**Hand-over after the customer visit: room-delivery robot for hotels**

The customer is a specialist maker that sells to hotels through dealers. It needs a hotel delivery robot with a charging dock. Staff load it and key in a room; it rides the lift, opens for the guest and returns to charge. Night staff are scarce, and dealers must be able to service it on site. Volume is 3,000 a year.

**Load**
- 10 kg in all. The largest item is 200 wide, 220 deep and 240 mm high.
- The loading opening lies between 500 and 1,000 mm above the floor.
- It opens within 3 s, needs no free space beside the robot, and closes with at most 20 N.
- Half a litre spilt stays inside, and what gets wet comes out for washing.

**Route**
- It shares lifts with guests: at most 570 mm across, able to turn on the spot, and under 1,100 mm high.
- 1.5 m/s on carpet and tile; from that speed it stops within 0.6 m on the level. It must never go down stairs.
- Ramps to 12 degrees, sills to 10 mm, lift gaps to 25 mm.
- A stop button that works without software. Staff must be able to push a halted robot away.
- Covers take a 100 N shove.

**Power**
- 8 hours on a charge, full again within 6 hours.
- The dock runs on 230 V through a standard detachable cord. Without the cord it is at most 350 wide, 500 high and 220 mm deep, and stands against a wall with skirting 150 high and 16 mm thick.
- Robot and dock together weigh at most 70 kg.

**Price and making**
It is a mid-priced machine: cost matters, but a failed delivery costs the dealer more. The customer is a robot assembler with its own sheet-metal shop, which stocks sheet and plate in only five gauges. Its few fitters must be able to test the running base before it disappears under covers.

## Design

**What the route decides**

At the mass limit, a 65 kg robot with 10 kg aboard weighs 75 kg, so one side can carry 370 N. My estimate is 55 kg for the robot and 5 kg for the dock. Four cases size the machine: the foot of a 12 degree ramp, a sill under one castor, a stop from 1.5 m/s, and a guest's hand in the door.

**1. A round body with the bin above the machinery**
A square body that turns within 570 mm is only 403 mm wide (570/√2), while the driven wheels with their brakes measure 458 mm across. A round one, 512 mm over its bumpers, turns within its own outline. A lid on top would cost the screen its place. I put the battery between the wheels, electronics above it, and the bin between 509 and 865 mm. The sill is at 576 mm.

**2. Rockers instead of a rigid base**
With two driven wheels and four castors on a rigid plate, a 12 degree ramp lifts the front castors 28 mm when the driven wheels reach its foot. The driven wheels then hang 28 × 187/319 = 16 mm in the air. Springs could follow that, but their force would change with travel.

Instead, a rocker on each side carries a driven wheel and a front castor. The body rests on the two pivots and the rear castors. At the ramp's foot the rocker tilts 12 degrees and the body 3, so it swings 9 degrees; rubber buffers stop it at 10.

The rockers are forged C45 steel. Each swings on a 10 mm pin in a fork of 3.04 mm S355. If the front castor, 68 mm inboard, takes all 370 N, the fork's inner leg pulls 980 N. Screws close beside the leg leave a 4.8 mm lever: 980 × 4.8/83 mm³ = 57 MPa.

**3. Hub motors with brakes**
A 165 mm wheel at 174 rpm gives 1.5 m/s without a gearbox.
- **Climbing 12 degrees at 65 kg:** 133 N of slope and about 13 N of rolling drag (2%) need 6.0 N m a wheel; the motors are rated at 6.5. At 75 kg it takes 6.9, above the rating but within the 12 N m peak.
- **Holding at 65 kg:** 133 N × 0.0825/2 = 5.5 N m; each spring-applied brake holds 6.2. At 75 kg it takes 6.3, so a robot that heavy gets springs of 7.2.
- **Structure:** 370 N at 33 mm from the rocker bends the flatted 15 mm axle to about 42 MPa. The castors are rated at 50 kg each.

**4. A door that slides round inside the shell**
A hinged door would sweep the space where the guest stands. This one turns 85 degrees about the body's axis, 16 mm behind the skin. Two rollers above carry it and two below guide it, in curved tracks.

A worm gear motor drives a 24-tooth pinion in a sector of a 200-tooth ring. That gives 60/8.33 = 7.2 rpm, so the door opens in 2 s. About 2.1 N m reaches the door, or 11 N at its 194 mm radius. A current limit caps the edge force at 15 N, and the worm locks the door.

The price is a doorway 235 mm wide in front of a 294 mm bin.

**5. Seeing, and stopping in time**
The lidar looks through a slot over about 250 degrees, toward the dock. A depth camera and four sonars look ahead outside its plane, and a fifth sonar looks behind. Rated torque brakes 65 kg at 158/65 = 2.4 m/s², which takes 0.47 m. The front floor sensors therefore look 560 mm ahead of the castors. The bumpers trip after 2.5 mm and serve only at a slow approach.

The stop button's contact makes the wheel driver brake. After 0.9 s a timer cuts the drive and the brakes close, with no software in that path.

**6. A frame that carries the load, and covers that carry only small parts**
Load-bearing shells would hide the base before it could be tested. Steel chassis and deck, joined by four pillars, make a base that runs alone. The upper frame is built on the bench from 20 mm aluminium profile and plates, and drops into the deck on four spigots. Its two upper plates are aluminium, to keep weight low down.

The side shells hook over a rail behind the front seam. A 100 N shove at the rail's middle gives 86 MPa and 2 mm of bend.

**7. Battery and dock**
25.6 V × 30 Ah = 768 Wh, which lasts 8.5 h at 90 W. At 7 A it refills in 4.3 h plus the final taper, if the robot itself draws nothing. The dock has a vee for the lidar to steer by and a sprung nose that swivels when met askew. Its electrodes are switched on only when the robot is present. A step in its back clears the skirting.

**8. Cables**
Each motor cable has a free loop for the rocker, in braid because it brushes the battery tray. Their plugs pass the deck through 32 mm grommets. One harness and the screen's network cable climb behind the bin, clear of the door. CAN links the controllers, so few wires cross between base and upper frame.

**Making, at 3,000 a year**
- **Covers, bin and dock shells:** injection moulded, with 3 mm walls and draft as the rule. The volume carries the moulds.
- **Brackets and plates:** laser-cut from the five gauges (1.9, 3.04, 4.76, 6.35 and 9.53 mm), bent to an inside radius of one thickness, and tapped where the plate is thick enough. For hands under the skirt, the chassis edges are to be broken 0.3 mm, which isn't drawn yet.
- **Rockers:** 6,000 a year justify forging dies; only bores, threads, side faces and seats are machined.
- **Door tracks:** glass-filled PBT, which hardly swells in damp air. The sector and rollers are acetal.
- **Pillars, pins and pinion:** turned, the pinion then hobbed. **Posts:** sawn and tapped.
- **Bought:** hub motors, castors, battery, driver, computer, sensors, screen, door motor and charger.

**Assembly and service**
1. Fit the rear castors, forks, rockers, hub motors and front castors to the chassis.
2. Add pillars, charging nose and deck; slide the battery in from the tail.
3. Fit driver, boards and lidar; wire and test the open base. A plug on the main loom, not yet in the model, must stand in for the stop button and computer.
4. Build the upper frame with bin, door and computer; lower it on and plug it in.
5. Hook on the cap, then fit side shells, strips and skirts.
6. For service, the strips peel off to reach four of the shell screws; the other two are in view under the lidar slot. Pulling off the rear hatch bares the power and brake-release buttons. The fuses stay behind the covers.

**Check against the brief**
- **10 kg and largest item:** met; the doorway is 235 wide and at least 273 mm high, and the tray floor takes the item. 98 N bends the plate under the bin to about 11 MPa.
- **Opening height:** met, 576 to 849 mm.
- **Door:** 2 s, met by calculation; no outside space, met; 15 N limit, to be tested.
- **Spill:** met on the level for what falls in the lift-out tray, which holds about 1 litre. A rigid tray that passed the doorway would be some 70 mm narrower than the bin, and a spill would run beside it. This one is moulded in soft TPE, comes within 2 mm of the bin's walls except at the corners, and folds to pass the doorway once a cloth has taken up the liquid. On a 12 degree ramp its 14 mm rim holds back at most 14²/(2 × 0.213) × 285 mm = 0.13 litre. The rest of half a litre stays in the bin but wets it, so there the washing is missed. What runs or creeps past the rim stays behind a 64 mm threshold, but must be wiped out. Both stay open: by the same sum the tray needs a rim of at least 28 mm, and the customer must say whether wiping will do.
- **Size:** met, 512 across and 975 mm high; it turns on the spot.
- **Speed:** met by calculation, 1.5 m/s at 174 rpm; rated torque covers a carpet drag of 158/736 = 21%.
- **Stop within 0.6 m:** 0.47 m, or 0.54 m at the mass limit; to be tested. I estimate that the rear castors begin to lift at about 2.6 m/s² loaded, which is close. Brakes of 8 N m, closing in a power cut, would give 2 × 8/0.0825/65 = 3.0 m/s². These have springs for 6.2 N m, which give 2.3 m/s² and still hold the ramp, which takes 5.5. From 1.5 m/s that is 0.49 m, so they must close within 70 ms to keep to 0.6 m in a power cut; to be tested. If the weighed robot is heavier, its springs are ordered in proportion. Empty, at 55 kg, it brakes at 2.7 m/s², with its weight lower down; that is to be tested too. The brakes' spread is to be tested, and so is the driven wheels' grip, since braking takes load off them: about 235 N is left, so 158 N needs a grip of 0.7. If tile gives less, the pivots must be set lower, and the weight with them, or the rear castors lift sooner. The dealer marks ramps on the robot's map, and down them it drives at 0.3 m/s: there the brakes slow 65 kg at only (150 − 133 + 13)/65 = 0.5 m/s², which takes 0.1 m. If they take 70 ms to close, it first gathers speed to 0.43 m/s and needs about 0.2 m.
- **Stairs:** missed; only about 60 ms remain for sensing, and under 20 ms at the mass limit. A second front pair of floor sensors must look ahead by the stop measured at the mass limit, plus 150 mm for each 0.1 s of measured delay, and slow the robot to a crawl; their flatter beam is to be tested on polished tile. It also loses a 12 degree ramp that falls away, so the present pair must then tell ramp from stair. The new pair's place, and its windows in the skirt, have to be worked out from those measurements.
- **Ramps:** the swing suffices, and so does the torque, at the mass limit only within the motors' peak rating. Starting uphill loaded at the usual 1 m/s² may lift the front castors and tip the body onto its buffers. On a marked ramp and at its foot the robot therefore starts at 0.2 m/s², which adds 0.5 N m a wheel to the climb instead of 2.7; to be tested. Even a steady climb leaves those castors little load, so it needs the same test.
- **Sills:** to be tested. **Gaps:** met; crossed straight, a castor sinks 2.6 mm. A wheel 22 mm wide could drop in if it swivelled into line with the gap. The castors' wheels are therefore 30 mm wide, with a flat tread of 26 mm between the rounded edges, and the robot doesn't turn there. They swivel about 3 mm clear of the skirt, or 1.5 mm with a rocker on its buffer.
- **Stop button:** met by the circuit; to be tested. But if the driver fails to brake, the robot runs 0.9 × 1.5 + 0.49 = 1.8 m, which misses 0.6 m: the contact must cut drive and brake coils at once. **Pushing by hand:** met while the pack holds its reserve, but missed with a dead pack, which leaves the brakes on. They must have hand-release levers, worked by cable from behind the rear hatch; the skirt leaves only about 10 mm beside the brakes, so a trial fit must come first.
- **100 N shove:** the seam rail holds; the shells, door, skirts, lower panel and cap are to be tested.
- **8 hours:** not shown; 8 × 90 = 720 Wh leaves 6% for reserve and ageing, and the 90 W is estimated. The draw must be measured and the pack sized to it.
- **6-hour charge:** not shown; computer and screen take about 1.1 A of the 7, so it lasts 30/5.9 = 5.1 h plus the taper. If that passes 6 h, they must sleep in the dock.
- **Dock:** met, with a C14 inlet for the 230 V cord; without the cord 315 wide over the inlet's switch, 434 high and 191 mm deep over the nose; the skirting clears.
- **Mass:** 60 kg estimated; to be weighed.
- **Price:** not costed.
- **Service on site:** not shown; a dealer's change of fuse and battery is to be tried.

**Not yet fit for stairs or a dead battery**
The model that follows still lacks the farther-looking floor sensors and the brakes' hand levers. Both hold up its release, as do the higher tray rim and the quicker stop circuit.

design.py (build123d, millimetres) builds the pieces and their assembly, and ends with product, the parts list, where each made piece names the folder of its shop programs. Its other words: bodies: what moves as one, the first standing still; joins: how the copies of a body hold; joints: a tree, each at 0 in the pose drawn; after: joints that move first; loose: taken away before the rest moves; flexible: thin and springy; stops: copies that meet at the end of a range; couples: gears, screws, belts and cables; rolls: how it runs on the floor; springs: their two ends; order: each copy with the way it comes from, and how far; show: about six seconds of the product at work; along: threaded on before the wire is fixed; carries: the load of its use; yearly: how many are made in a year; spec: the ratings, loads, sizes and flows of such a product; drives: what moves each axis; tools: tool points with their payload; harnesses: wires and cables with their ends, holds and runs, cut to length. Part 1 of 4:

FILE: design.py
"""Hotel delivery robot at its charging dock. The lidar faces the dock (+x), the cargo door faces -x."""
import math
from functools import cache

from build123d import *


UP = (Align.CENTER, Align.CENTER, Align.MIN)
DOWN = (Align.CENTER, Align.CENTER, Align.MAX)
SIDES = (1, -1)
TOP, BOTTOM, FRONT, REAR, LEFT, RIGHT = (0, 0, 1), (0, 0, -1), (1, 0, 0), (-1, 0, 0), (0, 1, 0), (0, -1, 0)


def tan(angle):
    return math.tan(math.radians(angle))


def polar(r, angle):
    return r * math.cos(math.radians(angle)), r * math.sin(math.radians(angle))


def grid(dx, dy, centre=(0, 0)):
    """The four corners of a hole pattern."""
    return [(centre[0] + i * dx / 2, centre[1] + j * dy / 2) for i in SIDES for j in SIDES]


def both_sides(*points):
    return [(x, side * y) for x, y in points for side in SIDES]


# Stock and walls
WALL, DRAFT, SEAM, REVEAL = 3, 1, 0.3, 1
CORNER, ROOT = WALL / 2, WALL / 4  # radii inside mouldings: between walls, and at the feet of ribs, lips and bosses
THIN, SHEET, PLATE, HEAVY, SLAB = 1.9, 3.04, 4.76, 6.35, 9.53
EDGE_BREAK = 0.3  # on the chassis plate's cut edges, which a hand meets under the skirt
CLEAR = {3: 3.4, 4: 4.5, 5: 5.5, 6: 6.6}  # ISO 273 clearance holes
CLINCH_HOLE = 5.4  # for M4 self-clinching nuts
WASHER = 0.8  # ISO 7089 M4, over the wide holes by which the covers are lined up
PILOT, BOSS_D = 2.8, 7  # for 3.5 mm tapping screws
WELL_D, WELL_BOSS = 11, 16  # for the flanged heads of the M4 cover screws

# Body: one waisted arc turned about z
WAIST_R, WAIST_Z, FLANK_ARC = 210, 580, 2320
RING_Z, BODY_Z = 258, 276
RING_FLANGE, GATE_PAD = 9, (3.5, 8)
SLOT_Z, SLOT_H, SLOT_X = 298, 26, -40
JAMB_X, JAMB_Y, JAMB_BLEND = -158, 140, 5
STRIP_W, STRIP_H, STRIP_Z, STRIP_T = 54, 390, 620, 2
STRIP_GAP, JAMB_LAND = 0.6, 0.6  # room for the vestige of the strip's gate; what the jamb's edge is blunted by
SHELL_SCREW_Z, RAIL_Y = (460, 680), 204
BAND_Z, BAND_ANGLE, BAND_HOLE = 287, 3, 4.2  # screws under the lidar
SEAM_RAIL_X, RAIL_W, HOOK_Z = 205, 28, (530, 650, 770)  # behind the front seam
SILL_Z, SILL_TOP = 552, 576
STOP_X, STOP_Z = -188, 444
PANEL_BOSS_X, PANEL_BOSSES = -192, [(y, z) for y in (-58, 58) for z in (360, 470)]

# Door
DOOR_INSET, DOOR_GAP, DOOR_HALF, DOOR_TRAVEL = 16, 2.5, 45, 85
DOOR_SHOULDER, DOOR_TOP_R, DOOR_LIP_R, DOOR_LIP_T = 858, 190, 176, 4
DOOR_SCREW_R, DOOR_SCREW_ANGLES = 181, (142, 180, 218)

# Top: a cone on the tilted rim, cut off by the screen's face
RIM_R, RIM_LAND, CROWN_SLOPE, CROWN_BLEND, BROW_R, BROW_BLEND, ARC_END_X = 232.5, 2, 35, 30, 191, 4, -144
RIM = Location((2.5, 0, 901), (0, -4.5, 0))
ARC_TOP = Location((0, 0, 916), (0, -6, 0))
FACE_TILT, FACE_Z = 10, 947
FACE = Location((0, 0, FACE_Z), (0, -FACE_TILT, 0))
SCREEN_X, SCREEN_L, SCREEN_W, SCREEN_BACK = -7, 136, 216, -14
SCREEN_RIM, GASKET = 5, 2  # the gasket as squeezed
EYE_X, EYE_L, EYE_W = 112, 36, 24
CAP_BOSS_X, SCREEN_RAIL_Y = (-92, 78), 44

# Skirt
BASE_R, SKIRT_Z, SKIRT_ARC = 250, 40, 1360
BUMPER_TOP, BUMPER_STEP, RIBBON_Z = 85, 7, 59
BUMPER_R, BUMPER_SKIN = 256, 2.5  # it trips after 2.5 and leads skirt and charging bars by over 6
SKIRT_SCREW_X, SKIRT_SCREW_Z, HANGER_Y = 11, 105, 244
HATCH_W, HATCH_H, HATCH_Z, TAB_X = 88, 38, 120, 244.5
SONAR_HOLE, SONAR_Z, FRONT_SONARS = 16.5, 236, (-64, -24, 24, 64)
DROP_ANGLES, DROP_TILT = (-24, 24), 20  # the front floor sensors see the floor 560 ahead of the castors
PAD_X, PAD_Z, PAD_PITCH, PAD_L, PAD_W, PAD_SCREW = 245, 128, 24, 76, 12, 26
TERMINAL_Y, SLEEVE_D, SLEEVE_L, LOCK_WASHER = -14, 8, 5, 0.5
BLOCK_W, BLOCK_H, BLOCK_FLOOR = 104, 50, 3.5
CAMERA_Z, CAMERA_W, CAMERA_H = 188, 90, 25

# Dock, from its front face
DOCK_X, DOCK_W, DOCK_H, DOCK_CORNER, DOCK_FOOT = 278, 310, 434, 56, 3
DOCK_SPLIT, DOCK_LOW_BACK, DOCK_BACK, DOCK_STEP_Z = 122, 134, 154, 188
VEE_DEPTH, VEE_HALF, LEDGE_Z, LEDGE_SLOPE = 82, 140, 212, 20
FILTER_W, FILTER_H, FILTER_Z = 224, 24, 190
INLET_X, INLET_Z, VENT_Z = 66, 108, (166, 174, 182, 190, 198)
DOCK_FRAME_X, DOCK_FRAME_Z, DOCK_FRAME_W = 34, (14, 170), 270
DOCK_BOSSES = [(y, z) for y in (-122, 122) for z in (52, 132)]
DOCK_BACK_SCREWS = [(y, z) for y in (-100, 100) for z in (29, 155)]
NOSE_GUIDE, NOSE_TRAVEL, NOSE_PLAY, BLOCK_BOSS_Y = 16, 11, 4, 41  # the play lets the nose swivel over 6 degrees
NOSE_PRESSED = DOCK_FRAME_X - NOSE_TRAVEL - WALL - NOSE_GUIDE  # by the docked robot

# Levels of the frame
CHASSIS_Z, CHASSIS_R, DECK_R, LOW_R, FRAME_R = 85, 232, 232, 219, 186
PILLAR_L, SPACER_L, SHORT_POST, LONG_POST = 123, 108, 172, 356
CHASSIS_TOP = CHASSIS_Z + HEAVY
DECK_Z = CHASSIS_TOP + PILLAR_L
DECK_TOP = DECK_Z + PLATE
LOW_Z = DECK_TOP + SPACER_L
LOW_TOP = LOW_Z + PLATE
MID_Z = LOW_TOP + SHORT_POST
MID_TOP = MID_Z + PLATE
HEAD_Z = MID_TOP + LONG_POST
HEAD_TOP = HEAD_Z + PLATE

# Door guides and drive
TRACK_R, TRACK_H, TRACK_HALF, TRACK_EAR_R, CARRIER_LIFT, DOOR_FLOAT = 163, 11.5, 81, 147.5, 15, 1.2
ROLLER_D, ROLLER_ANGLES = 17, (146, 214)
DOOR_Z, DOOR_TOP = MID_Z - CARRIER_LIFT - DOOR_FLOAT, HEAD_TOP + CARRIER_LIFT  # it hangs on the upper rollers; the lower ones only guide
DRIVE_ANGLE = 180 - DOOR_TRAVEL / 2
TRACK_SCREWS = [polar(TRACK_EAR_R, a) for a in (-76, -44, -14, 14, 44, 76)]
SECTOR_SCREWS = [polar(TRACK_R, a) for a in (140, 167, 193, 220)]
MODULE, RING_TEETH, PINION_TEETH, GEAR_W, BACKLASH = 1.5, 200, 24, 8, 0.3
PINION_RISE, PINION_BORE, PINION_HUB_D, PINION_HUB_L = 9.5, 6.03, 16, 7
MOTOR_Z = DOOR_Z - PLATE - 1.5 - GEAR_W - PINION_RISE
DOOR_MOTOR = Location((*polar(MODULE * (RING_TEETH - PINION_TEETH) / 2, DRIVE_ANGLE), MOTOR_Z), (0, 0, DRIVE_ANGLE))
MOTOR_SCREWS, MOTOR_FEET = grid(33, 18, (-8.5, 0)), both_sides((-62, 20))
LIMITS = [Location((*polar(125, a), HEAD_TOP + SHEET), (0, 0, a)) for a in (180, 180 - DOOR_TRAVEL)]
LIMIT_SCREWS = both_sides((-8, 5))
DOOR_BUFFERS = [polar(178, a) for a in (180 + DOOR_HALF + 2.4, 180 - DOOR_HALF - DOOR_TRAVEL - 2.4)]

# Bin
BIN_W, BIN_H, BIN_R, BIN_POST = 294, 338, 185, (133, 70)
TRAY_W, TRAY_H, TRAY_T, TRAY_LEAN = BIN_W - 1, 16, 2, 30  # soft, and folded to pass the doorway
BIN = Location((116, 0, MID_TOP), (0, DRAFT, 0))
THRESHOLD_GATE = (BIN.inverse() * Pos(1 - BIN_R, 0, (MID_TOP + SILL_TOP) / 2)).position
BIN_SEAT_X, BIN_SCREWS, LAMP_Z = BIN_POST[0] - 10, grid(2 * BIN_POST[1], 130, (0, MID_TOP + 185)), 300

# Running gear. On each side a rocker carries the wheel and a front castor, and the body rests on
# the two pivots and the rear castors: all six wheels keep their load over a 12 degree ramp's foot and crest.
WHEEL_D, WHEEL_W, WHEEL_Y, AXLE_D, AXLE_FLAT, BRAKE_D, BRAKE_W = 165, 45, 190, 15, 6, 84, 16
AXLE_Z = WHEEL_D / 2
ARM_Y, ARM_W, ARM_SWING, PIVOT_X, PIVOT_RISE, CLAMP_SCREW_X = 144, 26, 10, 62, 32, 16
PIVOT_Z = AXLE_Z + PIVOT_RISE
FORK_GAP, FORK_L, PIN_D, PIN_L, DOWEL_D = 28.6, 54, 9.97, 42, 5
FORK_PITCH = (26, 11.5)  # a row of screws close beside each leg takes its pull when the castor meets a sill
FORK_SCREWS, FORK_DOWEL_X = both_sides(*grid(*FORK_PITCH, (PIVOT_X, ARM_Y))), [PIVOT_X - side * 21 for side in SIDES]
DOWEL_SLOT = (6, 5.15)  # takes up 0.5 in the dowels' distance, and holds the toe within 0.2 degrees
CLIP_SEAT, ARM_STOCK = FORK_GAP / 2 + SHEET + SEAM, 1
TAIL_X, TAIL_LOW, TAIL_HIGH = -48, 44, 56
FOOT_X, FOOT_RISE, SHOE_SCREW_X, SHOE_GAP = (108, 148), CHASSIS_TOP - AXLE_Z, (118, 140), 5.5
CASTORS, CASTOR_D, CASTOR_W, CASTOR_TRAIL, CASTOR_PITCH = both_sides((154, 76), (-165, 76)), 63, 30, 22, 48

# On the chassis
PILLARS, PILLAR_D = both_sides((70, 110), (-95, 146)), 19.05
BATTERY_X, BATTERY_L, BATTERY_W, BATTERY_H, BATTERY_PLAY, FOAM = -20, 250, 160, 112, 0.8, 2.7
STRAP_STUDS, TRAY_STUDS = grid(286, 24, (BATTERY_X, 0)), both_sides((146, 16))
REAR_DROPS, DROP_EARS = [Location((x, y, CHASSIS_Z), (180, 0, -90)) for x, y in both_sides((-214, 42))], [(-13, 0), (13, 0)]
BRACKET_X, NOSE_FEET, TAIL_FEET, CAMERA_SCREWS, BUTTON_Y = 226, both_sides((200, 35)), both_sides((-200, 35)), both_sides((213, 22)), 18
TAIL_HOLES = [(178, 0), (-80, 106)]

# On the deck
SPACERS, SPIGOT_D, SPIGOT_L = both_sides((22, 108), (-116, 108)), 10, 4
DECK_HOLES, MOTOR_HOLES, MOTOR_HOLE = both_sides((116, 112)), both_sides((-24, 108)), 40  # the motors' plugs pass
DROP_R, DROP_LEG, DROP_FEET = 227, 32, both_sides((198, 10))
RING_STANDOFF, RING_EAR_R, STANDOFF, BOARD_T = 40, 212, 8, 1.6
RING_EARS = [polar(RING_EAR_R, a) for a in (45, 135, 225, 315)]
HANGER_SCREWS = grid(2 * SKIRT_SCREW_X, 416)
LIDAR_X, LIDAR_STAND, LIDAR_PITCH, LIDAR_FOOT = 165, 30, 40, 46
DRIVER_X, DRIVER_PITCH, DRIVER_H = -132, (70, 140), 31
POWER_X, POWER_SIZE = -24, (100, 140)
CONTROL_X, CONTROL_SIZE = 72, (70, 130)

# On the upper frame
SHORT_POSTS, LONG_POSTS = both_sides((75, 85), (-98, 30)), both_sides(BIN_POST, (-40, 164))
LOW_HOLES, LOOM_HOLE = both_sides((76, 32)), (152, 0)
LINER_X, LINER_Y, LINER_SCREWS = 125, 60, both_sides((113, 25), (8, 158))
RAIL_STANDOFF, RAIL_HEADS = 25, [(7, 72), (-7, -72)]
RAIL_SCREWS, SEAM_RAIL_SCREWS, PANEL_FEET = grid(14, 364), both_sides((178, 7)), both_sides((-170, 40))
COMPUTER_X, COMPUTER_PITCH, COMPUTER_H, AERIALS = -20, (90, 122), 42, both_sides((-48, 42))
DOOR_BOARD_X, DOOR_BOARD_SIZE = 146, (70, 120)
FAN, SPEAKER = [Location((*polar(170, a), LOW_TOP), (0, 0, a)) for a in (52, -52)]
FAN_PITCH, SPEAKER_PITCH = 50, 42
CAP_SCREW_X, CAP_STUD_X, SCREEN_SCREWS = (150, 168), -86, grid(100, 46, (-10, 0))

# In the dock
CHARGER_Y, CHARGER_Z, CHARGER_PITCH = 26, 66, (156, 36)
SWITCHER_X, SWITCHER_EAR, DOCK_WIRE_X, EARTH_STUD = 62, 42, 102, (-84, 84)
DOCK_FEET = grid(80, 240, (62, 0))
NOSE_FACE = PAD_X + PLATE - DOCK_X
NOSE_SPRING_D, NOSE_SPRING_WIRE, NOSE_SPRING_L = 10, 0.9, DOCK_FRAME_X - NOSE_FACE - BLOCK_FLOOR

# Cable tie mounts, each along its bundle
TIE_LEVELS = [  # plate, face, the way it looks, and x, y and heading of each
    ("Chassis plate", CHASSIS_TOP, TOP, {"rear": (-160, 108, 210)}),
    ("Chassis plate", CHASSIS_Z, BOTTOM, {"belly": (-92, 45, 250), "stern": (-160, 0, 180)}),
    ("Deck", DECK_Z, BOTTOM, {"front right": (158, -58, 90), "front left": (158, 30, 90), "pack": (-80, -100, 180), "pack data": (-76, -124, 180)}),
    ("Deck", DECK_TOP, TOP, {"rear floor": (28, 84, 180), "charge": (55, -84, 0), "left sonars": (88, 135, 90), "right sonars": (88, -135, 270),
                             "flank": (-60, 178, 190), "tail": (-172, 105, 245), "left motor": (-64, 116, 180), "right motor": (-64, -116, 180)}),
    ("Lower plate", LOW_TOP, TOP, {"bay": (-10, 92, 180)}),
    ("Head plate", HEAD_TOP, TOP, {"head": (105, -14, 180), "limits": (-10, 5, 135)}),
]
TIES = {name: Plane((x, y, z), polar(1, heading), way) for _, z, way, level in TIE_LEVELS for name, (x, y, heading) in level.items()}

# Nets of the plugs between boards, from pin 1
LINK_PINS = ["+12V", "+5V", "GND", "GND", "VSENSE", "CHARGE_SENSE", "DRIVE_SENSE", "CHARGE_ON", "PRECHARGE_ON", "DRIVE_ON", "BRAKES_OFF", "RELEASE", "POWER_ON", "GND", "CANH", "CANL"]
DRIVER_PINS, PACK_PINS, BRAKE_PINS = ["CANH", "CANL", "GND", "STOP"], ["CANH", "CANL", "GND"], ["BRAKES", "RELEASE"]
LOOM_PINS = ["+24V", "+12V", "+12V", "STOP", "GND", "GND", "CANH", "CANL"]
COMPUTER_PINS = ["+24V", "GND", "CANH", "CANL"]
RIGHT_SONAR_PINS = {f"sonar{k}": ["+5V", "GND", f"SONAR{k}"] for k in (1, 2)}
LEFT_SONAR_PINS = {f"sonar{k}": ["+5V", "GND", f"SONAR{k}"] for k in (3, 4, 5)}
FRONT_PINS = {**{f"drop{k}": ["+5V", "GND", f"DROP{k}"] for k in (1, 2)}, "bumper": ["BUMPER1", "GND"], "light": ["+12V", "FLOOR_LIGHT"]}
REAR_PINS = {**{f"drop{k}": ["+5V", "GND", f"DROP{k}"] for k in (3, 4)}, "bumper": ["BUMPER2", "GND"], "light": ["+12V", "FLOOR_LIGHT"],
             "power": ["POWER_ON", "GND"], "release": ["RELEASE", "GND"]}
HEAD_PINS = {"screen": ["+12V", "GND"], "arc": ["+12V", "ARC"], "lamp": ["+12V", "LAMP"], "shut": ["+12V", "GND", "SHUT"], "open": ["+12V", "GND", "OPEN"]}
DOOR_PINS = {"motor": ["MOTOR_A", "+3V3", "ENCODER_A", "ENCODER_B", "GND", "MOTOR_B"], "stop": ["+12V", "STOP"]}


def beyond(plane):
    """Everything on the side that a plane faces."""
    return Solid.make_box(3000, 3000, 1500, Plane(plane.from_local_coords((-1500, -1500, 0)), plane.x_dir, plane.z_dir))


def turned(points, start=0, sweep=360):
    """A polygon of (r, z) turned about z."""
    with BuildPart() as ring:
        with BuildSketch(Plane.XZ.rotated((0, 0, start))):
            with BuildLine():
                Polyline(*points, close=True)
            make_face()
        revolve(axis=Axis.Z, revolution_arc=sweep)
    return ring.part


def drafted(plane, width, height, radius, length, draft=DRAFT):
    """A round-cornered block that narrows as it rises from a plane."""
    with BuildPart() as block:
        for rise in (0, length):
            less = abs(rise) * tan(draft)
            with BuildSketch(plane.offset(rise)):
                RectangleRounded(width - 2 * less, height - 2 * less, radius - less)
        loft(ruled=True)
    return block.part


def across_x(x, y=0, z=0):
    """A sketch plane that faces +x."""
    return Plane((x, y, z), (0, 1, 0), (1, 0, 0))


def across_y(y, x=0, z=0):
    """A sketch plane that faces +y."""
    return Plane((x, y, z), (-1, 0, 0), (0, 1, 0))


def peg(plane, d, length, draft=0):
    """A round pin or hole that rises from a plane and widens by its draft."""
    if length < 0:
        plane, length = Plane(plane.origin, plane.x_dir, -plane.z_dir), -length
    if draft:
        return Solid.make_cone(d / 2, d / 2 + length * tan(draft), length, plane)
    return Solid.make_cylinder(d / 2, length, plane)


def flank_r(z, inset=0):
    return WAIST_R + FLANK_ARC - math.sqrt((FLANK_ARC + inset) ** 2 - (z - WAIST_Z) ** 2)


def skirt_r(z, inset=0):
    return BASE_R - SKIRT_ARC + math.sqrt((SKIRT_ARC - inset) ** 2 - (z - SKIRT_Z) ** 2)


def arc_points(radius_at, z0, z1, inset=0):
    return [(radius_at(z, inset), z) for z in (z0, (z0 + z1) / 2, z1)]


@cache
def skin(radius_at, z0, z1, inset):
    """The solid inside a turned arc, a given depth under the outer face."""
    points = arc_points(radius_at, z0, z1, inset)
    with BuildPart() as solid:
        with BuildSketch(Plane.XZ.rotated((0, 0, -90))):
            with BuildLine():
                ThreePointArc(*points)
                Polyline(points[2], (0, z1), (0, z0), points[0])
            make_face()
        revolve(axis=Axis.Z)
    return solid.part


def body_skin(inset=0):
    return skin(flank_r, 180, 1020, inset)


def skirt_skin(inset=0):
    return skin(skirt_r, -40, 340, inset)


def door_side(shift=0):
    """Everything on the door's side of the left jamb, which leans by the shell's draft."""
    return beyond(Plane((JAMB_X + shift, JAMB_Y, 0), z_dir=(-1, tan(DRAFT), 0)))


def above(z):
    return beyond(Plane.XY.offset(z))


def below(z):
    return beyond(Plane((0, 0, z), z_dir=(0, 0, -1)))


def rib(root_r, tip_r, z, start, sweep):
    """A level rib inside a shell, 2 thick at its root."""
    tip = 1 - (root_r - tip_r) * tan(2.5)
    return turned([(root_r, z - 1), (root_r, z + 1), (tip_r, z + tip), (tip_r, z - tip)], start, sweep)


def folded(points, t, width):
    """A strip of sheet bent along points (x, z), with the metal on their left and an inner radius of t."""
    line = [Vector(*p) for p in points]
    ways = [(b - a).normalized() for a, b in zip(line, line[1:])]
    lefts = [Vector(-w.Y, w.X) for w in ways]
    far = [p + (a + b) * (t / (1 + a.dot(b))) for p, a, b in zip(line, lefts[:1] + lefts, lefts + lefts[-1:])]
    with BuildPart() as strip:
        with BuildSketch(Plane.XZ) as section:
            Polygon(*line, *far[::-1], align=None)
            for near, other, a, b in zip(line[1:], far[1:], ways, ways[1:]):
                outer, inner = (near, other) if a.cross(b).Z > 0 else (other, near)
                fillet(section.vertices().sort_by_distance(inner)[0], t)
                fillet(section.vertices().sort_by_distance(outer)[0], 2 * t)
        extrude(amount=width / 2, both=True)
        ends = [(line[k] + far[k]) / 2 for k in (0, -1)]
        fillet([strip.edges().sort_by_distance((p.X, side * width / 2, p.Y))[0] for p in ends for side in SIDES], 3)
    return strip.part


def holes(points, d, z0=-50, z1=1000):
    """Upright holes through points (x, y)."""
    return [peg(Plane((x, y, z0)), d, z1 - z0) for x, y in points]


def moved(place, points):
    return [tuple((place * Pos(x, y)).position)[:2] for x, y in points]


def board_holes(size, x=0):
    return grid(size[0] - 10, size[1] - 10, (x, 0))


def countersink(x, y, z, way):
    """Seat of an ISO 10642 M5 head in the face at z, which looks up (1) or down (-1)."""
    return Solid.make_cone(5.6, 2.5, 3.1, Plane((x, y, z), z_dir=(0, 0, -way)))


# ---------------------------------------------------------------- covers

def strip_field(margin):
    """The flank strip's outline, drawn through the left shell."""
    return drafted(across_y(190, z=STRIP_Z), STRIP_W + 2 * margin - 1, STRIP_H + 2 * margin - 1, 18 + margin, 50, -1.5)


def door_sweep(gap):
    """The room in which the door turns."""
    neck = flank_r(DOOR_SHOULDER, DOOR_INSET) + gap
    slope = (DOOR_TOP - DOOR_SHOULDER) / (neck - gap - DOOR_TOP_R)
    roof = turned([(0, 100), (neck + 40, 100), (neck + 40, DOOR_SHOULDER + gap - 40 * slope), (neck - 100, DOOR_SHOULDER + gap + 100 * slope), (0, DOOR_SHOULDER + gap + 100 * slope)], -90)
    return body_skin(DOOR_INSET - gap) & roof


def jamb_land(more=0):
    """Squares off the thin edge in which the left jamb meets the door's path, and runs on out through the doorway."""
    return Pos(WALL, 0) * Solid.extrude(section(door_sweep(DOOR_GAP + JAMB_LAND + more), across_x(JAMB_X), mode=Mode.PRIVATE).face(), (-100, 0, 0))


def band_plane(side):
    """On a shell's face at the screw under the lidar slot, looking outward."""
    return Plane((*polar(flank_r(BAND_Z), side * BAND_ANGLE), BAND_Z), z_dir=(*polar(WAIST_R + FLANK_ARC - flank_r(BAND_Z), side * BAND_ANGLE), WAIST_Z - BAND_Z))


def seam_hook(z):
    """A level rib beside the front seam, whose slot slides over the seam rail's edge."""
    back, front, depth = SEAM_RAIL_X - PLATE - 0.2, SEAM_RAIL_X + 0.2, RAIL_W / 2 + 1.5
    with BuildPart() as hook:
        for y in (3, 110):
            more = y * tan(0.5)
            with BuildSketch(across_y(y, back - 4 - more, z)):
                Rectangle(40, 1.6 + 2 * more, align=(Align.MAX, Align.CENTER))
        loft(ruled=True)
        add(body_skin(WALL - 1), mode=Mode.INTERSECT)
        with BuildSketch(Plane.XY.offset(z)):
            Polygon((back - 1.5, 2), (front + 1, 2), (front + 0.1, 6), (front, depth), (back, depth), (back - 0.1, 6), align=None)
        extrude(amount=WALL, both=True, mode=Mode.SUBTRACT)
    return hook.part


@cache
def make_left_shell(drilled=True):
    with BuildPart() as shell:
        add(body_skin() - door_side())
        fillet(shell.edges().sort_by_distance((JAMB_X, JAMB_Y, WAIST_Z))[0], JAMB_BLEND)
        with BuildPart(mode=Mode.SUBTRACT) as hollow:
            add(body_skin(WALL) - door_side(WALL))
            fillet(hollow.edges().sort_by_distance((JAMB_X, JAMB_Y, WAIST_Z))[0], JAMB_BLEND - WALL)
            add(strip_field(WALL) - body_skin(WALL + STRIP_T), mode=Mode.SUBTRACT)
            add([peg(across_y(RAIL_Y, z=z), WELL_BOSS, 10, 3) for z in SHELL_SCREW_Z], mode=Mode.SUBTRACT)
        add([door_sweep(DOOR_GAP), jamb_land()], mode=Mode.SUBTRACT)
        split(bisect_by=across_y(SEAM))
        split(bisect_by=Plane.XY.offset(BODY_Z))
        split(bisect_by=Plane(RIM).offset(-REVEAL), keep=Keep.BOTTOM)
        add(strip_field(STRIP_GAP) - body_skin(STRIP_T), mode=Mode.SUBTRACT)
        for z in SHELL_SCREW_Z:  # screw wells under the strip
            add(peg(across_y(RAIL_Y + WALL, z=z), WELL_D, 10, 3), mode=Mode.SUBTRACT)
        add(peg(across_y(RAIL_Y, z=SHELL_SCREW_Z[1]), CLEAR[5], WALL), mode=Mode.SUBTRACT)  # wide for M4, to set the seams
        if drilled:
            add([peg(across_y(RAIL_Y, z=SHELL_SCREW_Z[0]), CLEAR[5], WALL), peg(band_plane(1).offset(1), BAND_HOLE, -5)], mode=Mode.SUBTRACT)
        add(drafted(across_y(-10, SLOT_X + 200, SLOT_Z + SLOT_H / 2), 396, SLOT_H - 4, 3, 250, -0.6), mode=Mode.SUBTRACT)
        for z, depth in ((SLOT_Z - WALL - 1.5, 6), (LOW_TOP + 1.2, 6), (400, 6), (850, 3)):  # ribs
            add(rib(flank_r(z, WALL - 1), flank_r(z, WALL + depth), z, 18, 110))
            fillet(shell.edges(Select.NEW).sort_by(SortBy.LENGTH)[-2:], ROOT)
        add([seam_hook(z) for z in HOOK_Z])
    return shell.part


def make_right_shell(drilled=True):
    with BuildPart() as shell:
        add(make_left_shell(drilled))
        mirror(about=Plane.XZ, mode=Mode.REPLACE)
    return shell.part


def make_flank_strip():
    with BuildPart() as strip:
        with BuildSketch(across_y(190, z=STRIP_Z)):
            RectangleRounded(STRIP_W, STRIP_H, 18.5)
        extrude(amount=50)
        add(body_skin(), mode=Mode.INTERSECT)
        add(body_skin(STRIP_T), mode=Mode.SUBTRACT)
    return strip.part


def stop_recess(grow=0):
    """The funnel round the stop button: wide and shallow below, steep above."""
    with BuildPart() as recess:
        for x, z0, z1, low, high in ((STOP_X + grow, STOP_Z - 21, STOP_Z + 21, 28, 24), (-224, 392, 484, 88, 60)):
            more = grow * (0.5 if x > -200 else 1.5)
            with BuildSketch(across_x(x)) as outline:
                Polygon((-low - more, z0 - more), (low + more, z0 - more), (high + more, z1 + more * 0.8), (-high - more, z1 + more * 0.8), align=None)
                fillet(outline.vertices(), 8 + more)
        loft(ruled=True)
        fillet(recess.faces().sort_by(Axis.X)[-1].edges(), CORNER + grow)
    return recess.part


def make_lower_panel():
    lip = flank_r(SILL_TOP, DOOR_INSET - DOOR_GAP)
    outside, inside = arc_points(flank_r, BODY_Z, SILL_Z), arc_points(flank_r, BODY_Z, SILL_Z - 1, WALL)
    with BuildPart() as panel:
        with BuildSketch(Plane.XZ):
            with BuildLine():
                ThreePointArc(*outside)
                Polyline(outside[2], (lip + 1.5, SILL_TOP), (0, SILL_TOP + 20), (0, BODY_Z), outside[0])
            make_face()
        revolve(axis=Axis.Z)
        with BuildPart(mode=Mode.SUBTRACT) as hollow:
            with BuildSketch(Plane.XZ):
                with BuildLine():
                    ThreePointArc(*inside)
                    Polyline(inside[2], (lip, SILL_TOP - 3.5), (lip, SILL_TOP + 30), (0, SILL_TOP + 30), (0, BODY_Z), inside[0])
                make_face()
            revolve(axis=Axis.Z)
            add(stop_recess(WALL), mode=Mode.SUBTRACT)
            fillet(hollow.edges(Select.NEW), CORNER)
            add([peg(across_x(PANEL_BOSS_X, y, z), BOSS_D, -40, DRAFT) for y, z in PANEL_BOSSES], mode=Mode.SUBTRACT)
            fillet(hollow.edges(Select.NEW), ROOT)
        add(stop_recess(), mode=Mode.SUBTRACT)
        split(bisect_by=across_x(JAMB_X - 2 * SEAM), keep=Keep.BOTTOM)
        add(peg(across_x(STOP_X, 0, STOP_Z), 22.3, WALL), mode=Mode.SUBTRACT)  # IEC 60947-5-1 panel hole
        add([peg(across_x(PANEL_BOSS_X, y, z), PILOT, -PANEL_BOSS_X - math.sqrt(flank_r(z, WALL) ** 2 - y ** 2), -0.6) for y, z in PANEL_BOSSES], mode=Mode.SUBTRACT)
    return panel.part


def make_door():
    outside = arc_points(flank_r, DOOR_Z, DOOR_SHOULDER, DOOR_INSET)
    inside = arc_points(flank_r, DOOR_Z + DOOR_LIP_T + 0.3, DOOR_SHOULDER - 1, DOOR_INSET + WALL)
    lip_root = (DOOR_TOP_R - 0.5, DOOR_TOP - DOOR_LIP_T - 0.3)
    with BuildPart() as door:
        with BuildSketch(Plane.XZ.rotated((0, 0, 180 - DOOR_HALF))) as section:
            with BuildLine():
                ThreePointArc(*outside)
                Polyline(outside[2], (DOOR_TOP_R, DOOR_TOP), (DOOR_LIP_R, DOOR_TOP), (DOOR_LIP_R, DOOR_TOP - DOOR_LIP_T), lip_root, inside[2])
                ThreePointArc(*inside)
                Polyline(inside[0], (DOOR_LIP_R, DOOR_Z + DOOR_LIP_T), (DOOR_LIP_R, DOOR_Z), outside[0])
            make_face()
            for corner, radius in ((inside[0], ROOT), (inside[2], CORNER), (lip_root, CORNER)):
                fillet(section.vertices().sort_by_distance(corner)[0], radius)
        revolve(axis=Axis.Z, revolution_arc=2 * DOOR_HALF)
        with Locations(*[(*polar(DOOR_SCREW_R, a), z) for a in DOOR_SCREW_ANGLES for z in (DOOR_Z, DOOR_TOP)]):
            Cylinder(2, 3 * DOOR_LIP_T, mode=Mode.SUBTRACT)  # for M3 heat-set inserts
    return door.part


def crown(inset=0):
    """The cone that rises from the body's rim."""
    r = RIM_R - inset / math.sin(math.radians(CROWN_SLOPE))
    return RIM * turned([(0, -inset * 20), (r, -inset * 20), (r, RIM_LAND), (r - 120, RIM_LAND + 120 * tan(CROWN_SLOPE)), (0, RIM_LAND + 120 * tan(CROWN_SLOPE))], 180)


def on_brow(point, inset):
    """Whether a point of the cap lies on its upper edge over the door."""
    return point.X < JAMB_X + inset + 0.1 and math.hypot(point.X, point.Y) > BROW_R - inset - 0.1 and Plane(RIM).to_local_coords(point).Z > RIM_LAND - 0.1


@cache
def cap_form(inset=0):
    """The cap's outer body, or the room under its wall, about the middle of the screen's face."""
    with BuildPart() as form:
        add(FACE.inverse() * crown(inset))
        split(bisect_by=Plane.XY.offset(-inset), keep=Keep.BOTTOM)
        fillet(form.faces().filter_by(Plane.XY).edges(), CROWN_BLEND - inset)
        notch = beyond(Plane((JAMB_X + inset, 0, 0), z_dir=(-1, 0, 0))) - Solid.make_cylinder(BROW_R - inset, 1200)
        add(FACE.inverse() * notch, mode=Mode.SUBTRACT)
        corners = [(FACE.inverse() * Pos(JAMB_X, side * math.sqrt(BROW_R ** 2 - JAMB_X ** 2), RIM.position.Z)).position for side in SIDES]
        fillet([form.edges().sort_by_distance(corner)[0] for corner in corners], 2 * BROW_BLEND + inset)
        brow = [edge for edge in form.edges() if all(on_brow((FACE * Pos(edge @ k)).position, inset) for k in (0, 0.5, 1))]
        fillet(brow, max(BROW_BLEND - inset, CORNER))
    return form.part


def arc_zone(shift=0):
    """Where the light arc takes the place of the cap's edge."""
    return beyond(across_x(ARC_END_X + shift)) - beyond(Plane(ARC_TOP))


def make_top_cap():
    bosses = both_sides(*[(x, SCREEN_RAIL_Y) for x in CAP_BOSS_X])
    with BuildPart() as cap:
        add(cap_form())
        add(cap_form(WALL), mode=Mode.SUBTRACT)
        add(FACE.inverse() * arc_zone(), mode=Mode.SUBTRACT)
        with BuildSketch():
            with Locations((SCREEN_X, 0)):
                RectangleRounded(SCREEN_L + 2 * SEAM, SCREEN_W + 2 * SEAM, 3)
            with Locations((EYE_X, 0)):
                SlotOverall(EYE_L + SEAM, EYE_W + SEAM)
        extrude(amount=-WALL, mode=Mode.SUBTRACT)
        for x, y in bosses:
            add(peg(Plane((x, y, SCREEN_BACK)), BOSS_D, -SCREEN_BACK - WALL, DRAFT))
            fillet(cap.edges().filter_by(GeomType.CIRCLE).sort_by_distance((x, y, -WALL))[0], ROOT)
            add(peg(Plane((x, y, SCREEN_BACK)), PILOT, -SCREEN_BACK - WALL, -0.6), mode=Mode.SUBTRACT)
    return cap.part


def make_light_arc():
    with BuildPart() as arc:
        add(RIM.inverse() * (crown() - (crown(WALL) - beyond(Plane(ARC_TOP).offset(-WALL)))))
        add(turned([(RIM_R - 6.6, -5), (RIM_R - 4.6, -5), (RIM_R - 4.3, 3.5), (RIM_R - 6.9, 3.5)], 180))  # spigot in the shells
        with Locations((-9, 0)):
            Cylinder(RIM_R - 38, 80, mode=Mode.SUBTRACT)
        add(RIM.inverse() * arc_zone(SEAM), mode=Mode.INTERSECT)
    return arc.part


def sonar_plane(angle):
    """Square to the skirt's face, looking outward and so a little off the floor."""
    return Plane((*polar(skirt_r(SONAR_Z), angle), SONAR_Z), polar(1, angle + 90), (*polar(skirt_r(SONAR_Z) + SKIRT_ARC - BASE_R, angle), SONAR_Z - SKIRT_Z))


def skirt_form(inset=0):
    """The skirt's body, stepped in under the bumper."""
    band = BASE_R - BUMPER_STEP - inset
    return skirt_skin(inset) - turned([(band, -50), (band + 30, -50), (band + 30, BUMPER_TOP + inset + 3), (band, BUMPER_TOP + inset)], -90)


def skirt_half(sonars, windows):
    """Half of the skirt, toward +x, with its sensor holes and windows (width, height, y, z)."""
    with BuildPart() as skirt:
        add(skirt_form())
        with BuildPart(mode=Mode.SUBTRACT):
            add(skirt_form(WALL))
            for side in SIDES:  # flat seats for the hangers
                add(drafted(across_y(side * HANGER_Y, 0, SKIRT_SCREW_Z), 70, 18, 2, side * 8, -20), mode=Mode.SUBTRACT)
        split(bisect_by=across_x(SEAM))
        add(turned([(200, SKIRT_Z - 4), (280, SKIRT_Z + 4), (280, RING_Z - 5.4), (200, RING_Z + 2.6)], 180), mode=Mode.INTERSECT)
        for z in (DECK_Z - 1.2, DECK_TOP + 1):  # two ribs straddle the deck
            add(rib(skirt_r(z, WALL - 1), DECK_R - 4, z, -72, 144))
        for width, height, y, z in windows:
            add(drafted(across_x(200, y, z), width, height, 5, 60, -0.6), mode=Mode.SUBTRACT)
        add(peg(across_x(200, 0, RIBBON_Z), 9, 60), mode=Mode.SUBTRACT)  # for the bumper switch's tail
        for side in SIDES:
            add(peg(across_y(side * (HANGER_Y - 1), SKIRT_SCREW_X, SKIRT_SCREW_Z), CLEAR[4], side * 10), mode=Mode.SUBTRACT)
            add(peg(across_y(side * (HANGER_Y + WALL), SKIRT_SCREW_X, SKIRT_SCREW_Z), WELL_D, side * 10), mode=Mode.SUBTRACT)
        add([peg(sonar_plane(a).offset(5), SONAR_HOLE, -10) for a in sonars], mode=Mode.SUBTRACT)
    return skirt.part


def make_front_skirt(sonars=FRONT_SONARS):
    floor_eyes = [(24, 16, polar(skirt_r(CAMERA_Z, WALL / 2), a)[1], CAMERA_Z) for a in DROP_ANGLES]
    return skirt_half(sonars, [(BLOCK_W + 2, BLOCK_H + 2, 0, PAD_Z), (CAMERA_W + 2, CAMERA_H + 2, 0, CAMERA_Z), *floor_eyes])  # windows


def make_rear_skirt(sonars=(0,)):
    return skirt_half(sonars, [(HATCH_W - 10, HATCH_H - 10, 0, HATCH_Z)])


def make_service_hatch():
    with BuildPart() as hatch:
        add(drafted(across_x(235, 0, HATCH_Z), HATCH_W, HATCH_H, 8, 25))
        add(skirt_skin(-3), mode=Mode.INTERSECT)
        fillet(hatch.faces().sort_by(Axis.X)[-1].edges(), 1.5)
        add(drafted(across_x(TAB_X, -HATCH_W / 2 - 2, HATCH_Z), 22, 16, 4, 2))  # pull tab, which stands off the skirt
        add(skirt_skin(), mode=Mode.SUBTRACT)
        with BuildPart():  # collar that plugs into the skirt, 0.2 tight
            add(drafted(across_x(200, 0, HATCH_Z), HATCH_W - 9.8, HATCH_H - 9.8, 5.1, 60, -0.6))
            for z in (HATCH_Z + side * (HATCH_H / 2 - 5) for side in SIDES):  # two beads catch 0.4 behind the wall
                add(peg(across_y(-8, skirt_r(z, WALL) - 0.9, z), 1.7, 16))
            add(drafted(across_x(200, 0, HATCH_Z), HATCH_W - 13, HATCH_H - 13, 4, 60), mode=Mode.SUBTRACT)
            split(bisect_by=across_x(240))
            add(skirt_skin(-2), mode=Mode.INTERSECT)
    return hatch.part


def make_bumper():
    seat, low, high, inner = BASE_R - BUMPER_STEP, SKIRT_Z + 1, BUMPER_TOP - 1, BUMPER_R - BUMPER_SKIN
    with BuildPart() as bumper:
        with BuildSketch(Plane.XZ.rotated((0, 0, -89.5))) as section:  # crowned, and flush with the skirt at its top
            Polygon((seat, low), (BUMPER_R, low + 1.5), (BUMPER_R, high - 15), (BASE_R, high - 0.5), (seat, high), align=None)
            fillet(section.vertices().sort_by(Axis.X)[2:], 4)
            Polygon((seat, low + 3), (inner, low + 4.2), (inner, high - 15.5), (BASE_R - 1.5, high - 3.5), (seat, high - 3), align=None, mode=Mode.SUBTRACT)
        revolve(axis=Axis.Z, revolution_arc=179)
    return bumper.part


def make_waist_ring():
    low, high, seat = skirt_r(RING_Z), flank_r(BODY_Z), DECK_TOP + RING_STANDOFF
    with BuildPart() as ring:
        add(turned([(low, RING_Z), (high, BODY_Z - REVEAL), (high - 1.8, BODY_Z - REVEAL), (high - 2.1, seat), (low - WALL - 0.1, seat), (low - WALL, RING_Z)], 180))
        with BuildSketch(Plane.XY.offset(seat)):  # flange and ears
            Circle(low - 2)
            Circle(low - RING_FLANGE, mode=Mode.SUBTRACT)
            with PolarLocations(RING_EAR_R + 5, 2, -45, 180):
                SlotOverall(24, 14)
            with PolarLocations(RING_EAR_R, 2, -45, 180):
                Circle(CLEAR[4] / 2, mode=Mode.SUBTRACT)
        extrude(amount=WALL)
        with BuildSketch(Plane.XY.offset(seat)):  # pad for the gate, whose vestige hangs free inside the skirt
            Rectangle(low - RING_FLANGE + GATE_PAD[0], GATE_PAD[1], align=(Align.MIN, Align.CENTER))
            Circle(low - RING_FLANGE, mode=Mode.SUBTRACT)
        extrude(amount=RING_Z - seat)
        split(bisect_by=across_x(SEAM))
    return ring.part


def dock_outline(x, inset):
    """The dock's outline at x; it is widest where its two shells meet."""
    less = inset + abs(x - DOCK_SPLIT) * tan(DRAFT)
    with BuildSketch(across_x(x)) as outline:
        with Locations((0, (DOCK_H + DOCK_FOOT) / 2)):
            Rectangle(DOCK_W - 2 * less, DOCK_H - DOCK_FOOT - 2 * less)
        chamfer(outline.vertices().group_by(Axis.Y)[-1], DOCK_CORNER - less * (2 - math.sqrt(2)))
        fillet(outline.vertices().sort_by(Axis.Y)[2:], 30 - less)
        fillet(outline.vertices().group_by(Axis.Y)[0], 14 - less)
    return outline.sketch


@cache
def dock_form(inset=0):
    """The dock's housing, with the vee that the lidar steers by."""
    lean = math.hypot(1, VEE_DEPTH / VEE_HALF)
    with BuildPart() as form:
        loft([dock_outline(x, inset) for x in (inset, DOCK_SPLIT + inset)], ruled=True)
        fillet(form.faces().sort_by(Axis.X)[0].edges(), 7 - inset)
        with BuildPart(mode=Mode.SUBTRACT):
            with BuildSketch(Plane.XY.offset(LEDGE_Z - 50)) as vee:
                with Locations((inset * lean, 0)):
                    Polygon((VEE_DEPTH, 0), (-VEE_DEPTH, 2 * VEE_HALF), (-VEE_DEPTH, -2 * VEE_HALF), align=None)
                fillet(vee.vertices().sort_by(Axis.X)[-1], 6 + inset)
            extrude(amount=DOCK_H)
            split(bisect_by=Plane((0, 0, LEDGE_Z), z_dir=(-tan(LEDGE_SLOPE), 0, 1)).offset(-inset))
        fillet(form.edges().sort_by_distance((VEE_DEPTH, 0, LEDGE_Z))[0], CORNER + inset)
        if inset:
            fillet([form.edges().sort_by_distance(corner)[0] for corner in ((0, 0, LEDGE_Z), (VEE_DEPTH, 0, DOCK_H))], CORNER)
    return form.part


def dock_side():
    """The middle of the mains inlet on the dock's near side, looking outward."""
    return Plane((INLET_X, (DOCK_SPLIT - INLET_X) * tan(DRAFT) - DOCK_W / 2, INLET_Z), (1, -tan(DRAFT), 0), (-tan(DRAFT), -1, 0))


def make_dock_housing():
    with BuildPart() as housing:
        add(dock_form())
        add([peg(Plane((x, y, DOCK_FOOT)), 21, WALL, 20) for x, y in DOCK_FEET])  # level seats for the feet
        add(dock_form(WALL), mode=Mode.SUBTRACT)
        add(drafted(across_x(WALL, 0, PAD_Z), BLOCK_W + NOSE_PLAY + 5.2, BLOCK_H + 6, 8, NOSE_GUIDE - WALL))  # guide for the nose
        fillet(housing.edges().filter_by_position(Axis.X, WALL - 0.1, WALL + 0.1).sort_by_distance((WALL, 0, PAD_Z))[0], ROOT)
        # It is close at its mouth and flared behind, so that the nose swivels and can't wedge; its lead-in clears the root of the nose's flange.
        for x, wider, higher in ((0, 0.2, 0.2), (NOSE_GUIDE - ROOT, NOSE_PLAY, 0.8), (NOSE_GUIDE, NOSE_PLAY + 2 * ROOT, 0.8 + 2 * ROOT)):
            with BuildSketch(across_x(x, 0, PAD_Z)):
                RectangleRounded(BLOCK_W + wider, BLOCK_H + higher, 5)
        loft(ruled=True, mode=Mode.SUBTRACT)
        with BuildSketch(across_x(0, 0, FILTER_Z)):
            RectangleRounded(FILTER_W + SEAM, FILTER_H + SEAM, 4)
        extrude(amount=1, mode=Mode.SUBTRACT)
        with BuildSketch(across_x(0, 0, FILTER_Z)):
            RectangleRounded(60, FILTER_H - 10, 3)
        extrude(amount=WALL, mode=Mode.SUBTRACT)
        for y, z in DOCK_BOSSES:
            add(peg(across_x(DOCK_FRAME_X, y, z), BOSS_D, WALL - DOCK_FRAME_X, 0.6))
            fillet(housing.edges().filter_by(GeomType.CIRCLE).sort_by_distance((WALL, y, z))[0], ROOT)
            add(peg(across_x(DOCK_FRAME_X, y, z), PILOT, WALL + 2 - DOCK_FRAME_X, -0.6), mode=Mode.SUBTRACT)
        with BuildSketch(Plane.XZ):
            with Locations(*[(INLET_X - 4, z) for z in VENT_Z]):
                SlotOverall(30, 3)
        extrude(amount=DOCK_W, both=True, mode=Mode.SUBTRACT)
        with BuildSketch(dock_side()):
            RectangleRounded(27.5, 47.5, 1.5)  # IEC 60320 C14 inlet with switch and fuse
        extrude(amount=2 * WALL, both=True, mode=Mode.SUBTRACT)
    return housing.part


@cache
def dock_back_form(inset=0):
    with BuildPart() as form:
        loft([dock_outline(x, inset) for x in (DOCK_SPLIT - inset, DOCK_BACK - inset)], ruled=True)
        with BuildSketch(Plane.XZ):  # step for a skirting board
            Polygon((DOCK_LOW_BACK - inset, -10), (DOCK_BACK + 1, -10), (DOCK_BACK + 1, DOCK_STEP_Z + 8 + inset * 1.1), (DOCK_LOW_BACK - inset, DOCK_STEP_Z + inset * 0.7), align=None)
        extrude(amount=DOCK_W, both=True, mode=Mode.SUBTRACT)
        fillet(form.edges().sort_by_distance((DOCK_LOW_BACK, 0, DOCK_STEP_Z))[0], CORNER + inset)
        if inset:
            fillet(form.edges().sort_by_distance((DOCK_BACK, 0, DOCK_STEP_Z))[0], WALL)
            fillet(form.edges().sort_by_distance((DOCK_BACK, 0, DOCK_H))[0], CORNER)  # runs on all round the back
    return form.part


def make_dock_back():
    with BuildPart() as back:
        add(dock_back_form())
        add(dock_back_form(WALL), mode=Mode.SUBTRACT)
        add([peg(across_x(DOCK_LOW_BACK, y, z), 3.8, -WALL) for y, z in DOCK_BACK_SCREWS], mode=Mode.SUBTRACT)
    return back.part


def make_dock_filter():
    with BuildPart() as window:
        with BuildSketch():
            RectangleRounded(FILTER_W, FILTER_H, 4)
        extrude(amount=1)
    return window.part


# ---------------------------------------------------------------- chassis and suspension

def shoe_outline(grow=0):
    """The left shoe in plan, from over its castor to under its arm's foot."""
    (x, y), half, (heel, toe) = CASTORS[0], CASTOR_PITCH / 2 + 8, FOOT_X
    with BuildSketch() as outline:
        Polygon((x - half, y - half), (x + half, y - half), (x + half, y + half), (toe, ARM_Y + ARM_W / 2), (heel, ARM_Y + ARM_W / 2), (heel, ARM_Y - 16), (x - half, y + half), align=None)
        if grow:
            offset(amount=grow, kind=Kind.INTERSECTION)
        fillet(outline.vertices(), 6 + grow)
    return outline.sketch


def make_castor_shoe():
    with BuildPart() as shoe:
        extrude(shoe_outline(), HEAVY / 2, both=True)
        add(holes(grid(CASTOR_PITCH, CASTOR_PITCH, CASTORS[0]), 6) + holes([(x, ARM_Y) for x in SHOE_SCREW_X], CLEAR[6]), mode=Mode.SUBTRACT)
    return shoe.part


def make_chassis_plate():
    window = shoe_outline(SHOE_GAP)
    with BuildPart() as plate:
        with BuildSketch() as outline:
            Circle(CHASSIS_R)
            for x, width, y in ((0, 186, WHEEL_Y - WHEEL_W / 2 - 4), (-2.5, 71, 88)):  # wheel; arm and motor cable
                with Locations(*both_sides((x, CHASSIS_R))):
                    Rectangle(width, 2 * (CHASSIS_R - y), mode=Mode.SUBTRACT)
            fillet([v for v in outline.vertices() if abs(v.Y) > 1], 4)
            add([window, window.rotate(Axis.X, 180)], mode=Mode.SUBTRACT)
        extrude(amount=HEAVY)
        tapped = [p for c in CASTORS[2:] for p in grid(CASTOR_PITCH, CASTOR_PITCH, c)] + FORK_SCREWS
        small = TRAY_STUDS + NOSE_FEET + TAIL_FEET + both_sides((TAIL_X, ARM_Y))
        add(holes(tapped, 6) + holes(small, 4) + holes([p for place in REAR_DROPS for p in moved(place, DROP_EARS)], 3), mode=Mode.SUBTRACT)
        add(holes(both_sides(*[(x, ARM_Y) for x in FORK_DOWEL_X]), DOWEL_D), mode=Mode.SUBTRACT)  # H7 for ISO 2338 m6 dowels, which set the wheels' toe
        add(holes(PILLARS, CLEAR[6]) + holes(TAIL_HOLES, 18), mode=Mode.SUBTRACT)
        add(holes(SPACERS[2:], 16), mode=Mode.SUBTRACT)  # for the driver, to the screws of the upper frame
    return plate.part


def make_deck():
    with BuildPart() as deck:
        Cylinder(DECK_R, PLATE, align=UP)
        add(holes(PILLARS, CLEAR[6]) + holes(SPACERS, SPIGOT_D) + holes(DECK_HOLES, 30) + holes(MOTOR_HOLES, MOTOR_HOLE), mode=Mode.SUBTRACT)
        add(holes(TAIL_FEET, 10), mode=Mode.SUBTRACT)  # for the driver, to the screws of the battery tray
        add(holes(RING_EARS + HANGER_SCREWS + grid(*DRIVER_PITCH, (DRIVER_X, 0)) + both_sides((LIDAR_X, LIDAR_FOOT), (TAIL_X, ARM_Y)), 4), mode=Mode.SUBTRACT)
        add(holes([p for a in DROP_ANGLES for p in moved(Rot(0, 0, a), DROP_FEET)], 4), mode=Mode.SUBTRACT)
        add(holes(board_holes(POWER_SIZE, POWER_X) + board_holes(CONTROL_SIZE, CONTROL_X), 3), mode=Mode.SUBTRACT)
    return deck.part


def arm_forging():
    """The rocker as forged, parted in z = 0, with the axle at the origin and y upward."""
    (heel, toe), sole, belly, back, end = FOOT_X, FOOT_RISE - 2, PIVOT_RISE - 12, PIVOT_RISE + 12, TAIL_X - 12
    with BuildPart() as forging:
        with BuildSketch() as outline:
            Polygon((-25, -9.5), (25, -9.5), (25, belly), (heel, belly), (heel + 2, sole), (toe, sole), (toe, PIVOT_RISE), (PIVOT_X + 14, back), (0, back),
                    (-28, TAIL_HIGH), (end, TAIL_HIGH), (end, TAIL_LOW), (-36, TAIL_LOW), (-25, 30), align=None)
            fillet(outline.vertices(), 4)
        extrude(amount=ARM_W / 2 + ARM_STOCK, both=True, taper=3)
        for side in SIDES:
            add(drafted(Plane((17, PIVOT_RISE, side * (ARM_W / 2 + ARM_STOCK)), (1, 0, 0), (0, 0, -side)), 60, 13, 5, 7, 7), mode=Mode.SUBTRACT)
        fillet([edge for floor in forging.faces().filter_by(Plane.XY).sort_by(Axis.Z)[1:-1] for edge in floor.edges()], 2.5)
    return forging.part

def make_swing_arm():
    with BuildPart() as arm:
        add(arm_forging())
        split(bisect_by=across_y(SEAM - AXLE_FLAT))  # the axle's flat stands proud, so that the clamp squeezes it
        add(holes([(0, 0)], AXLE_D) + holes([(PIVOT_X, PIVOT_RISE)], 12), mode=Mode.SUBTRACT)  # H7 for axle and bushes
        for side in SIDES:
            split(bisect_by=Plane((0, 0, side * ARM_W / 2), z_dir=(0, 0, -side)))  # faced to fit the fork
            add(Solid.make_cone(6.4, 6, 0.4, Plane((PIVOT_X, PIVOT_RISE, side * ARM_W / 2), z_dir=(0, 0, -side))), mode=Mode.SUBTRACT)
            add(peg(across_y(SEAM - AXLE_FLAT, side * CLAMP_SCREW_X), 6, 13), mode=Mode.SUBTRACT)
            add(peg(across_y(SEAM - AXLE_FLAT, side * CLAMP_SCREW_X), 5, 17), mode=Mode.SUBTRACT)
        with Locations((sum(FOOT_X) / 2, FOOT_RISE)):  # faced for the shoe
            Box(60, 10, 2 * ARM_W, align=(Align.CENTER, Align.MAX, Align.CENTER), mode=Mode.SUBTRACT)
        add([peg(across_y(FOOT_RISE, x), d, depth) for x in SHOE_SCREW_X for d, depth in ((6, 13), (5, 17))], mode=Mode.SUBTRACT)
    return arm.part


def make_axle_clamp():
    with BuildPart() as clamp:
        with BuildSketch():
            RectangleRounded(52, 22, 4)
            with GridLocations(2 * CLAMP_SCREW_X, 0, 2, 1):
                Circle(CLEAR[6] / 2, mode=Mode.SUBTRACT)
        extrude(amount=SLAB)
    return clamp.part


def make_pivot_fork():
    half, eye = FORK_GAP / 2 + SHEET, PIVOT_Z - CHASSIS_TOP
    with BuildPart() as fork:
        add(Location((PIVOT_X, 0, 0), (0, 0, 90)) * folded([(-half, eye + 12), (-half, 0), (half, 0), (half, eye + 12)], SHEET, FORK_L))
        add(holes([(FORK_DOWEL_X[0], 0)], DOWEL_D), mode=Mode.SUBTRACT)  # H7, reamed in one jig with the eyes
        with BuildSketch(Plane((FORK_DOWEL_X[1], 0, 0))):  # the second dowel only clocks the fork
            SlotOverall(*DOWEL_SLOT)
        extrude(amount=SHEET, mode=Mode.SUBTRACT)
        add(holes(grid(*FORK_PITCH, (PIVOT_X, 0)), CLEAR[6]) + [peg(across_y(-half, PIVOT_X, eye), 10, 2 * half)], mode=Mode.SUBTRACT)
    return fork.part


def make_pivot_pin():
    with BuildPart() as pin:
        Cylinder(PIN_D / 2, PIN_L)
        chamfer(pin.edges().filter_by(GeomType.CIRCLE), 0.6)
        with BuildSketch(*[Plane.XY.offset(side * (CLIP_SEAT + 0.55)) for side in SIDES]):  # DIN 6799 grooves
            Circle(PIN_D)
            Circle(4, mode=Mode.SUBTRACT)
        extrude(amount=0.55, both=True, mode=Mode.SUBTRACT)
    return pin.part


def tapped_end(z, way, d, depth):
    """A blind tapped hole on the axis, with the tap drill's run-out."""
    plane = Plane((0, 0, z), z_dir=(0, 0, way))
    return [peg(plane, d, depth), peg(plane, {4: 3.3, 5: 4.2, 6: 5}[d], depth + 4)]


def tube(outer, inner, length):
    with BuildPart() as sleeve:
        Cylinder(outer / 2, length, align=UP)
        Cylinder(inner / 2, length, align=UP, mode=Mode.SUBTRACT)
    return sleeve.part


def column(length, spigot=0):
    with BuildPart() as bar:
        Cylinder(PILLAR_D / 2, length, align=UP)
        chamfer(bar.edges().filter_by(GeomType.CIRCLE), 0.5)
        if spigot:  # pilots the upper frame into the deck
            Cylinder((SPIGOT_D - SEAM) / 2, spigot, align=DOWN)
            chamfer(bar.edges().group_by(Axis.Z)[0], 0.8)
        add(tapped_end(-spigot, 1, 6, 15 + spigot) + tapped_end(length, -1, 6, 15), mode=Mode.SUBTRACT)
    return bar.part


def make_deck_pillar():
    return column(PILLAR_L)


def make_frame_spacer():
    return column(SPACER_L, SPIGOT_L)


def make_battery_tray():
    """A drawer: its nose slides under two studs, and two screws hold its tail."""
    half, nose, tail = BATTERY_W / 2 + THIN + BATTERY_PLAY, TRAY_STUDS[0][0] + 8, TAIL_FEET[0][0] - 12
    with BuildPart() as tray:
        add(Location((BATTERY_X, 0, 0), (0, 0, 90)) * folded([(-half, 28), (-half, 0), (half, 0), (half, 28)], THIN, BATTERY_L))
        with BuildSketch():
            for end, width in ((nose, 60), (tail, 90)):
                with Locations((end / 2, 0)):
                    RectangleRounded(abs(end), width, 4)
            with Locations(*TRAY_STUDS):
                Polygon((-3.5, -3.3), (4, -3.3), (9, -6), (9, 6), (4, 3.3), (-3.5, 3.3), align=None, mode=Mode.SUBTRACT)
        extrude(amount=THIN)
        add(holes(STRAP_STUDS, 4) + holes(TAIL_FEET, CLEAR[4]), mode=Mode.SUBTRACT)  # 4 for M4 self-clinching studs
    return tray.part


def hat(half, foot, height, width):
    return folded([(-half - foot, 0), (-half, 0), (-half, height), (half, height), (half, 0), (half + foot, 0)], THIN, width)


def make_battery_strap():
    with BuildPart() as strap:
        add(Pos(BATTERY_X, 0) * hat(BATTERY_L / 2 + BATTERY_PLAY, 27, BATTERY_H + FOAM, 44))
        add(holes(STRAP_STUDS, CLEAR[4]), mode=Mode.SUBTRACT)
    return strap.part


def make_battery_pad():
    with BuildPart() as pad:
        with BuildSketch():
            RectangleRounded(BATTERY_L - 30, 40, 5)
        extrude(amount=4)  # squeezed by a third
    return pad.part


def make_nose_bracket():
    top = CAMERA_Z - CAMERA_H / 2
    with BuildPart() as bracket:
        add(folded([(192, CHASSIS_TOP), (BRACKET_X, CHASSIS_TOP), (BRACKET_X, top), (CAMERA_SCREWS[0][0] - 8, top)], SHEET, BLOCK_W))
        with BuildSketch(across_x(BRACKET_X, 0, PAD_Z)):
            RectangleRounded(64, 38, 6)
            with GridLocations(2 * BLOCK_BOSS_Y, 0, 2, 1):
                Circle(1.9)
        extrude(amount=-SHEET, mode=Mode.SUBTRACT)
        add(holes(NOSE_FEET, CLEAR[4], z1=PAD_Z) + holes(CAMERA_SCREWS, CLEAR[3], PAD_Z), mode=Mode.SUBTRACT)
    return bracket.part
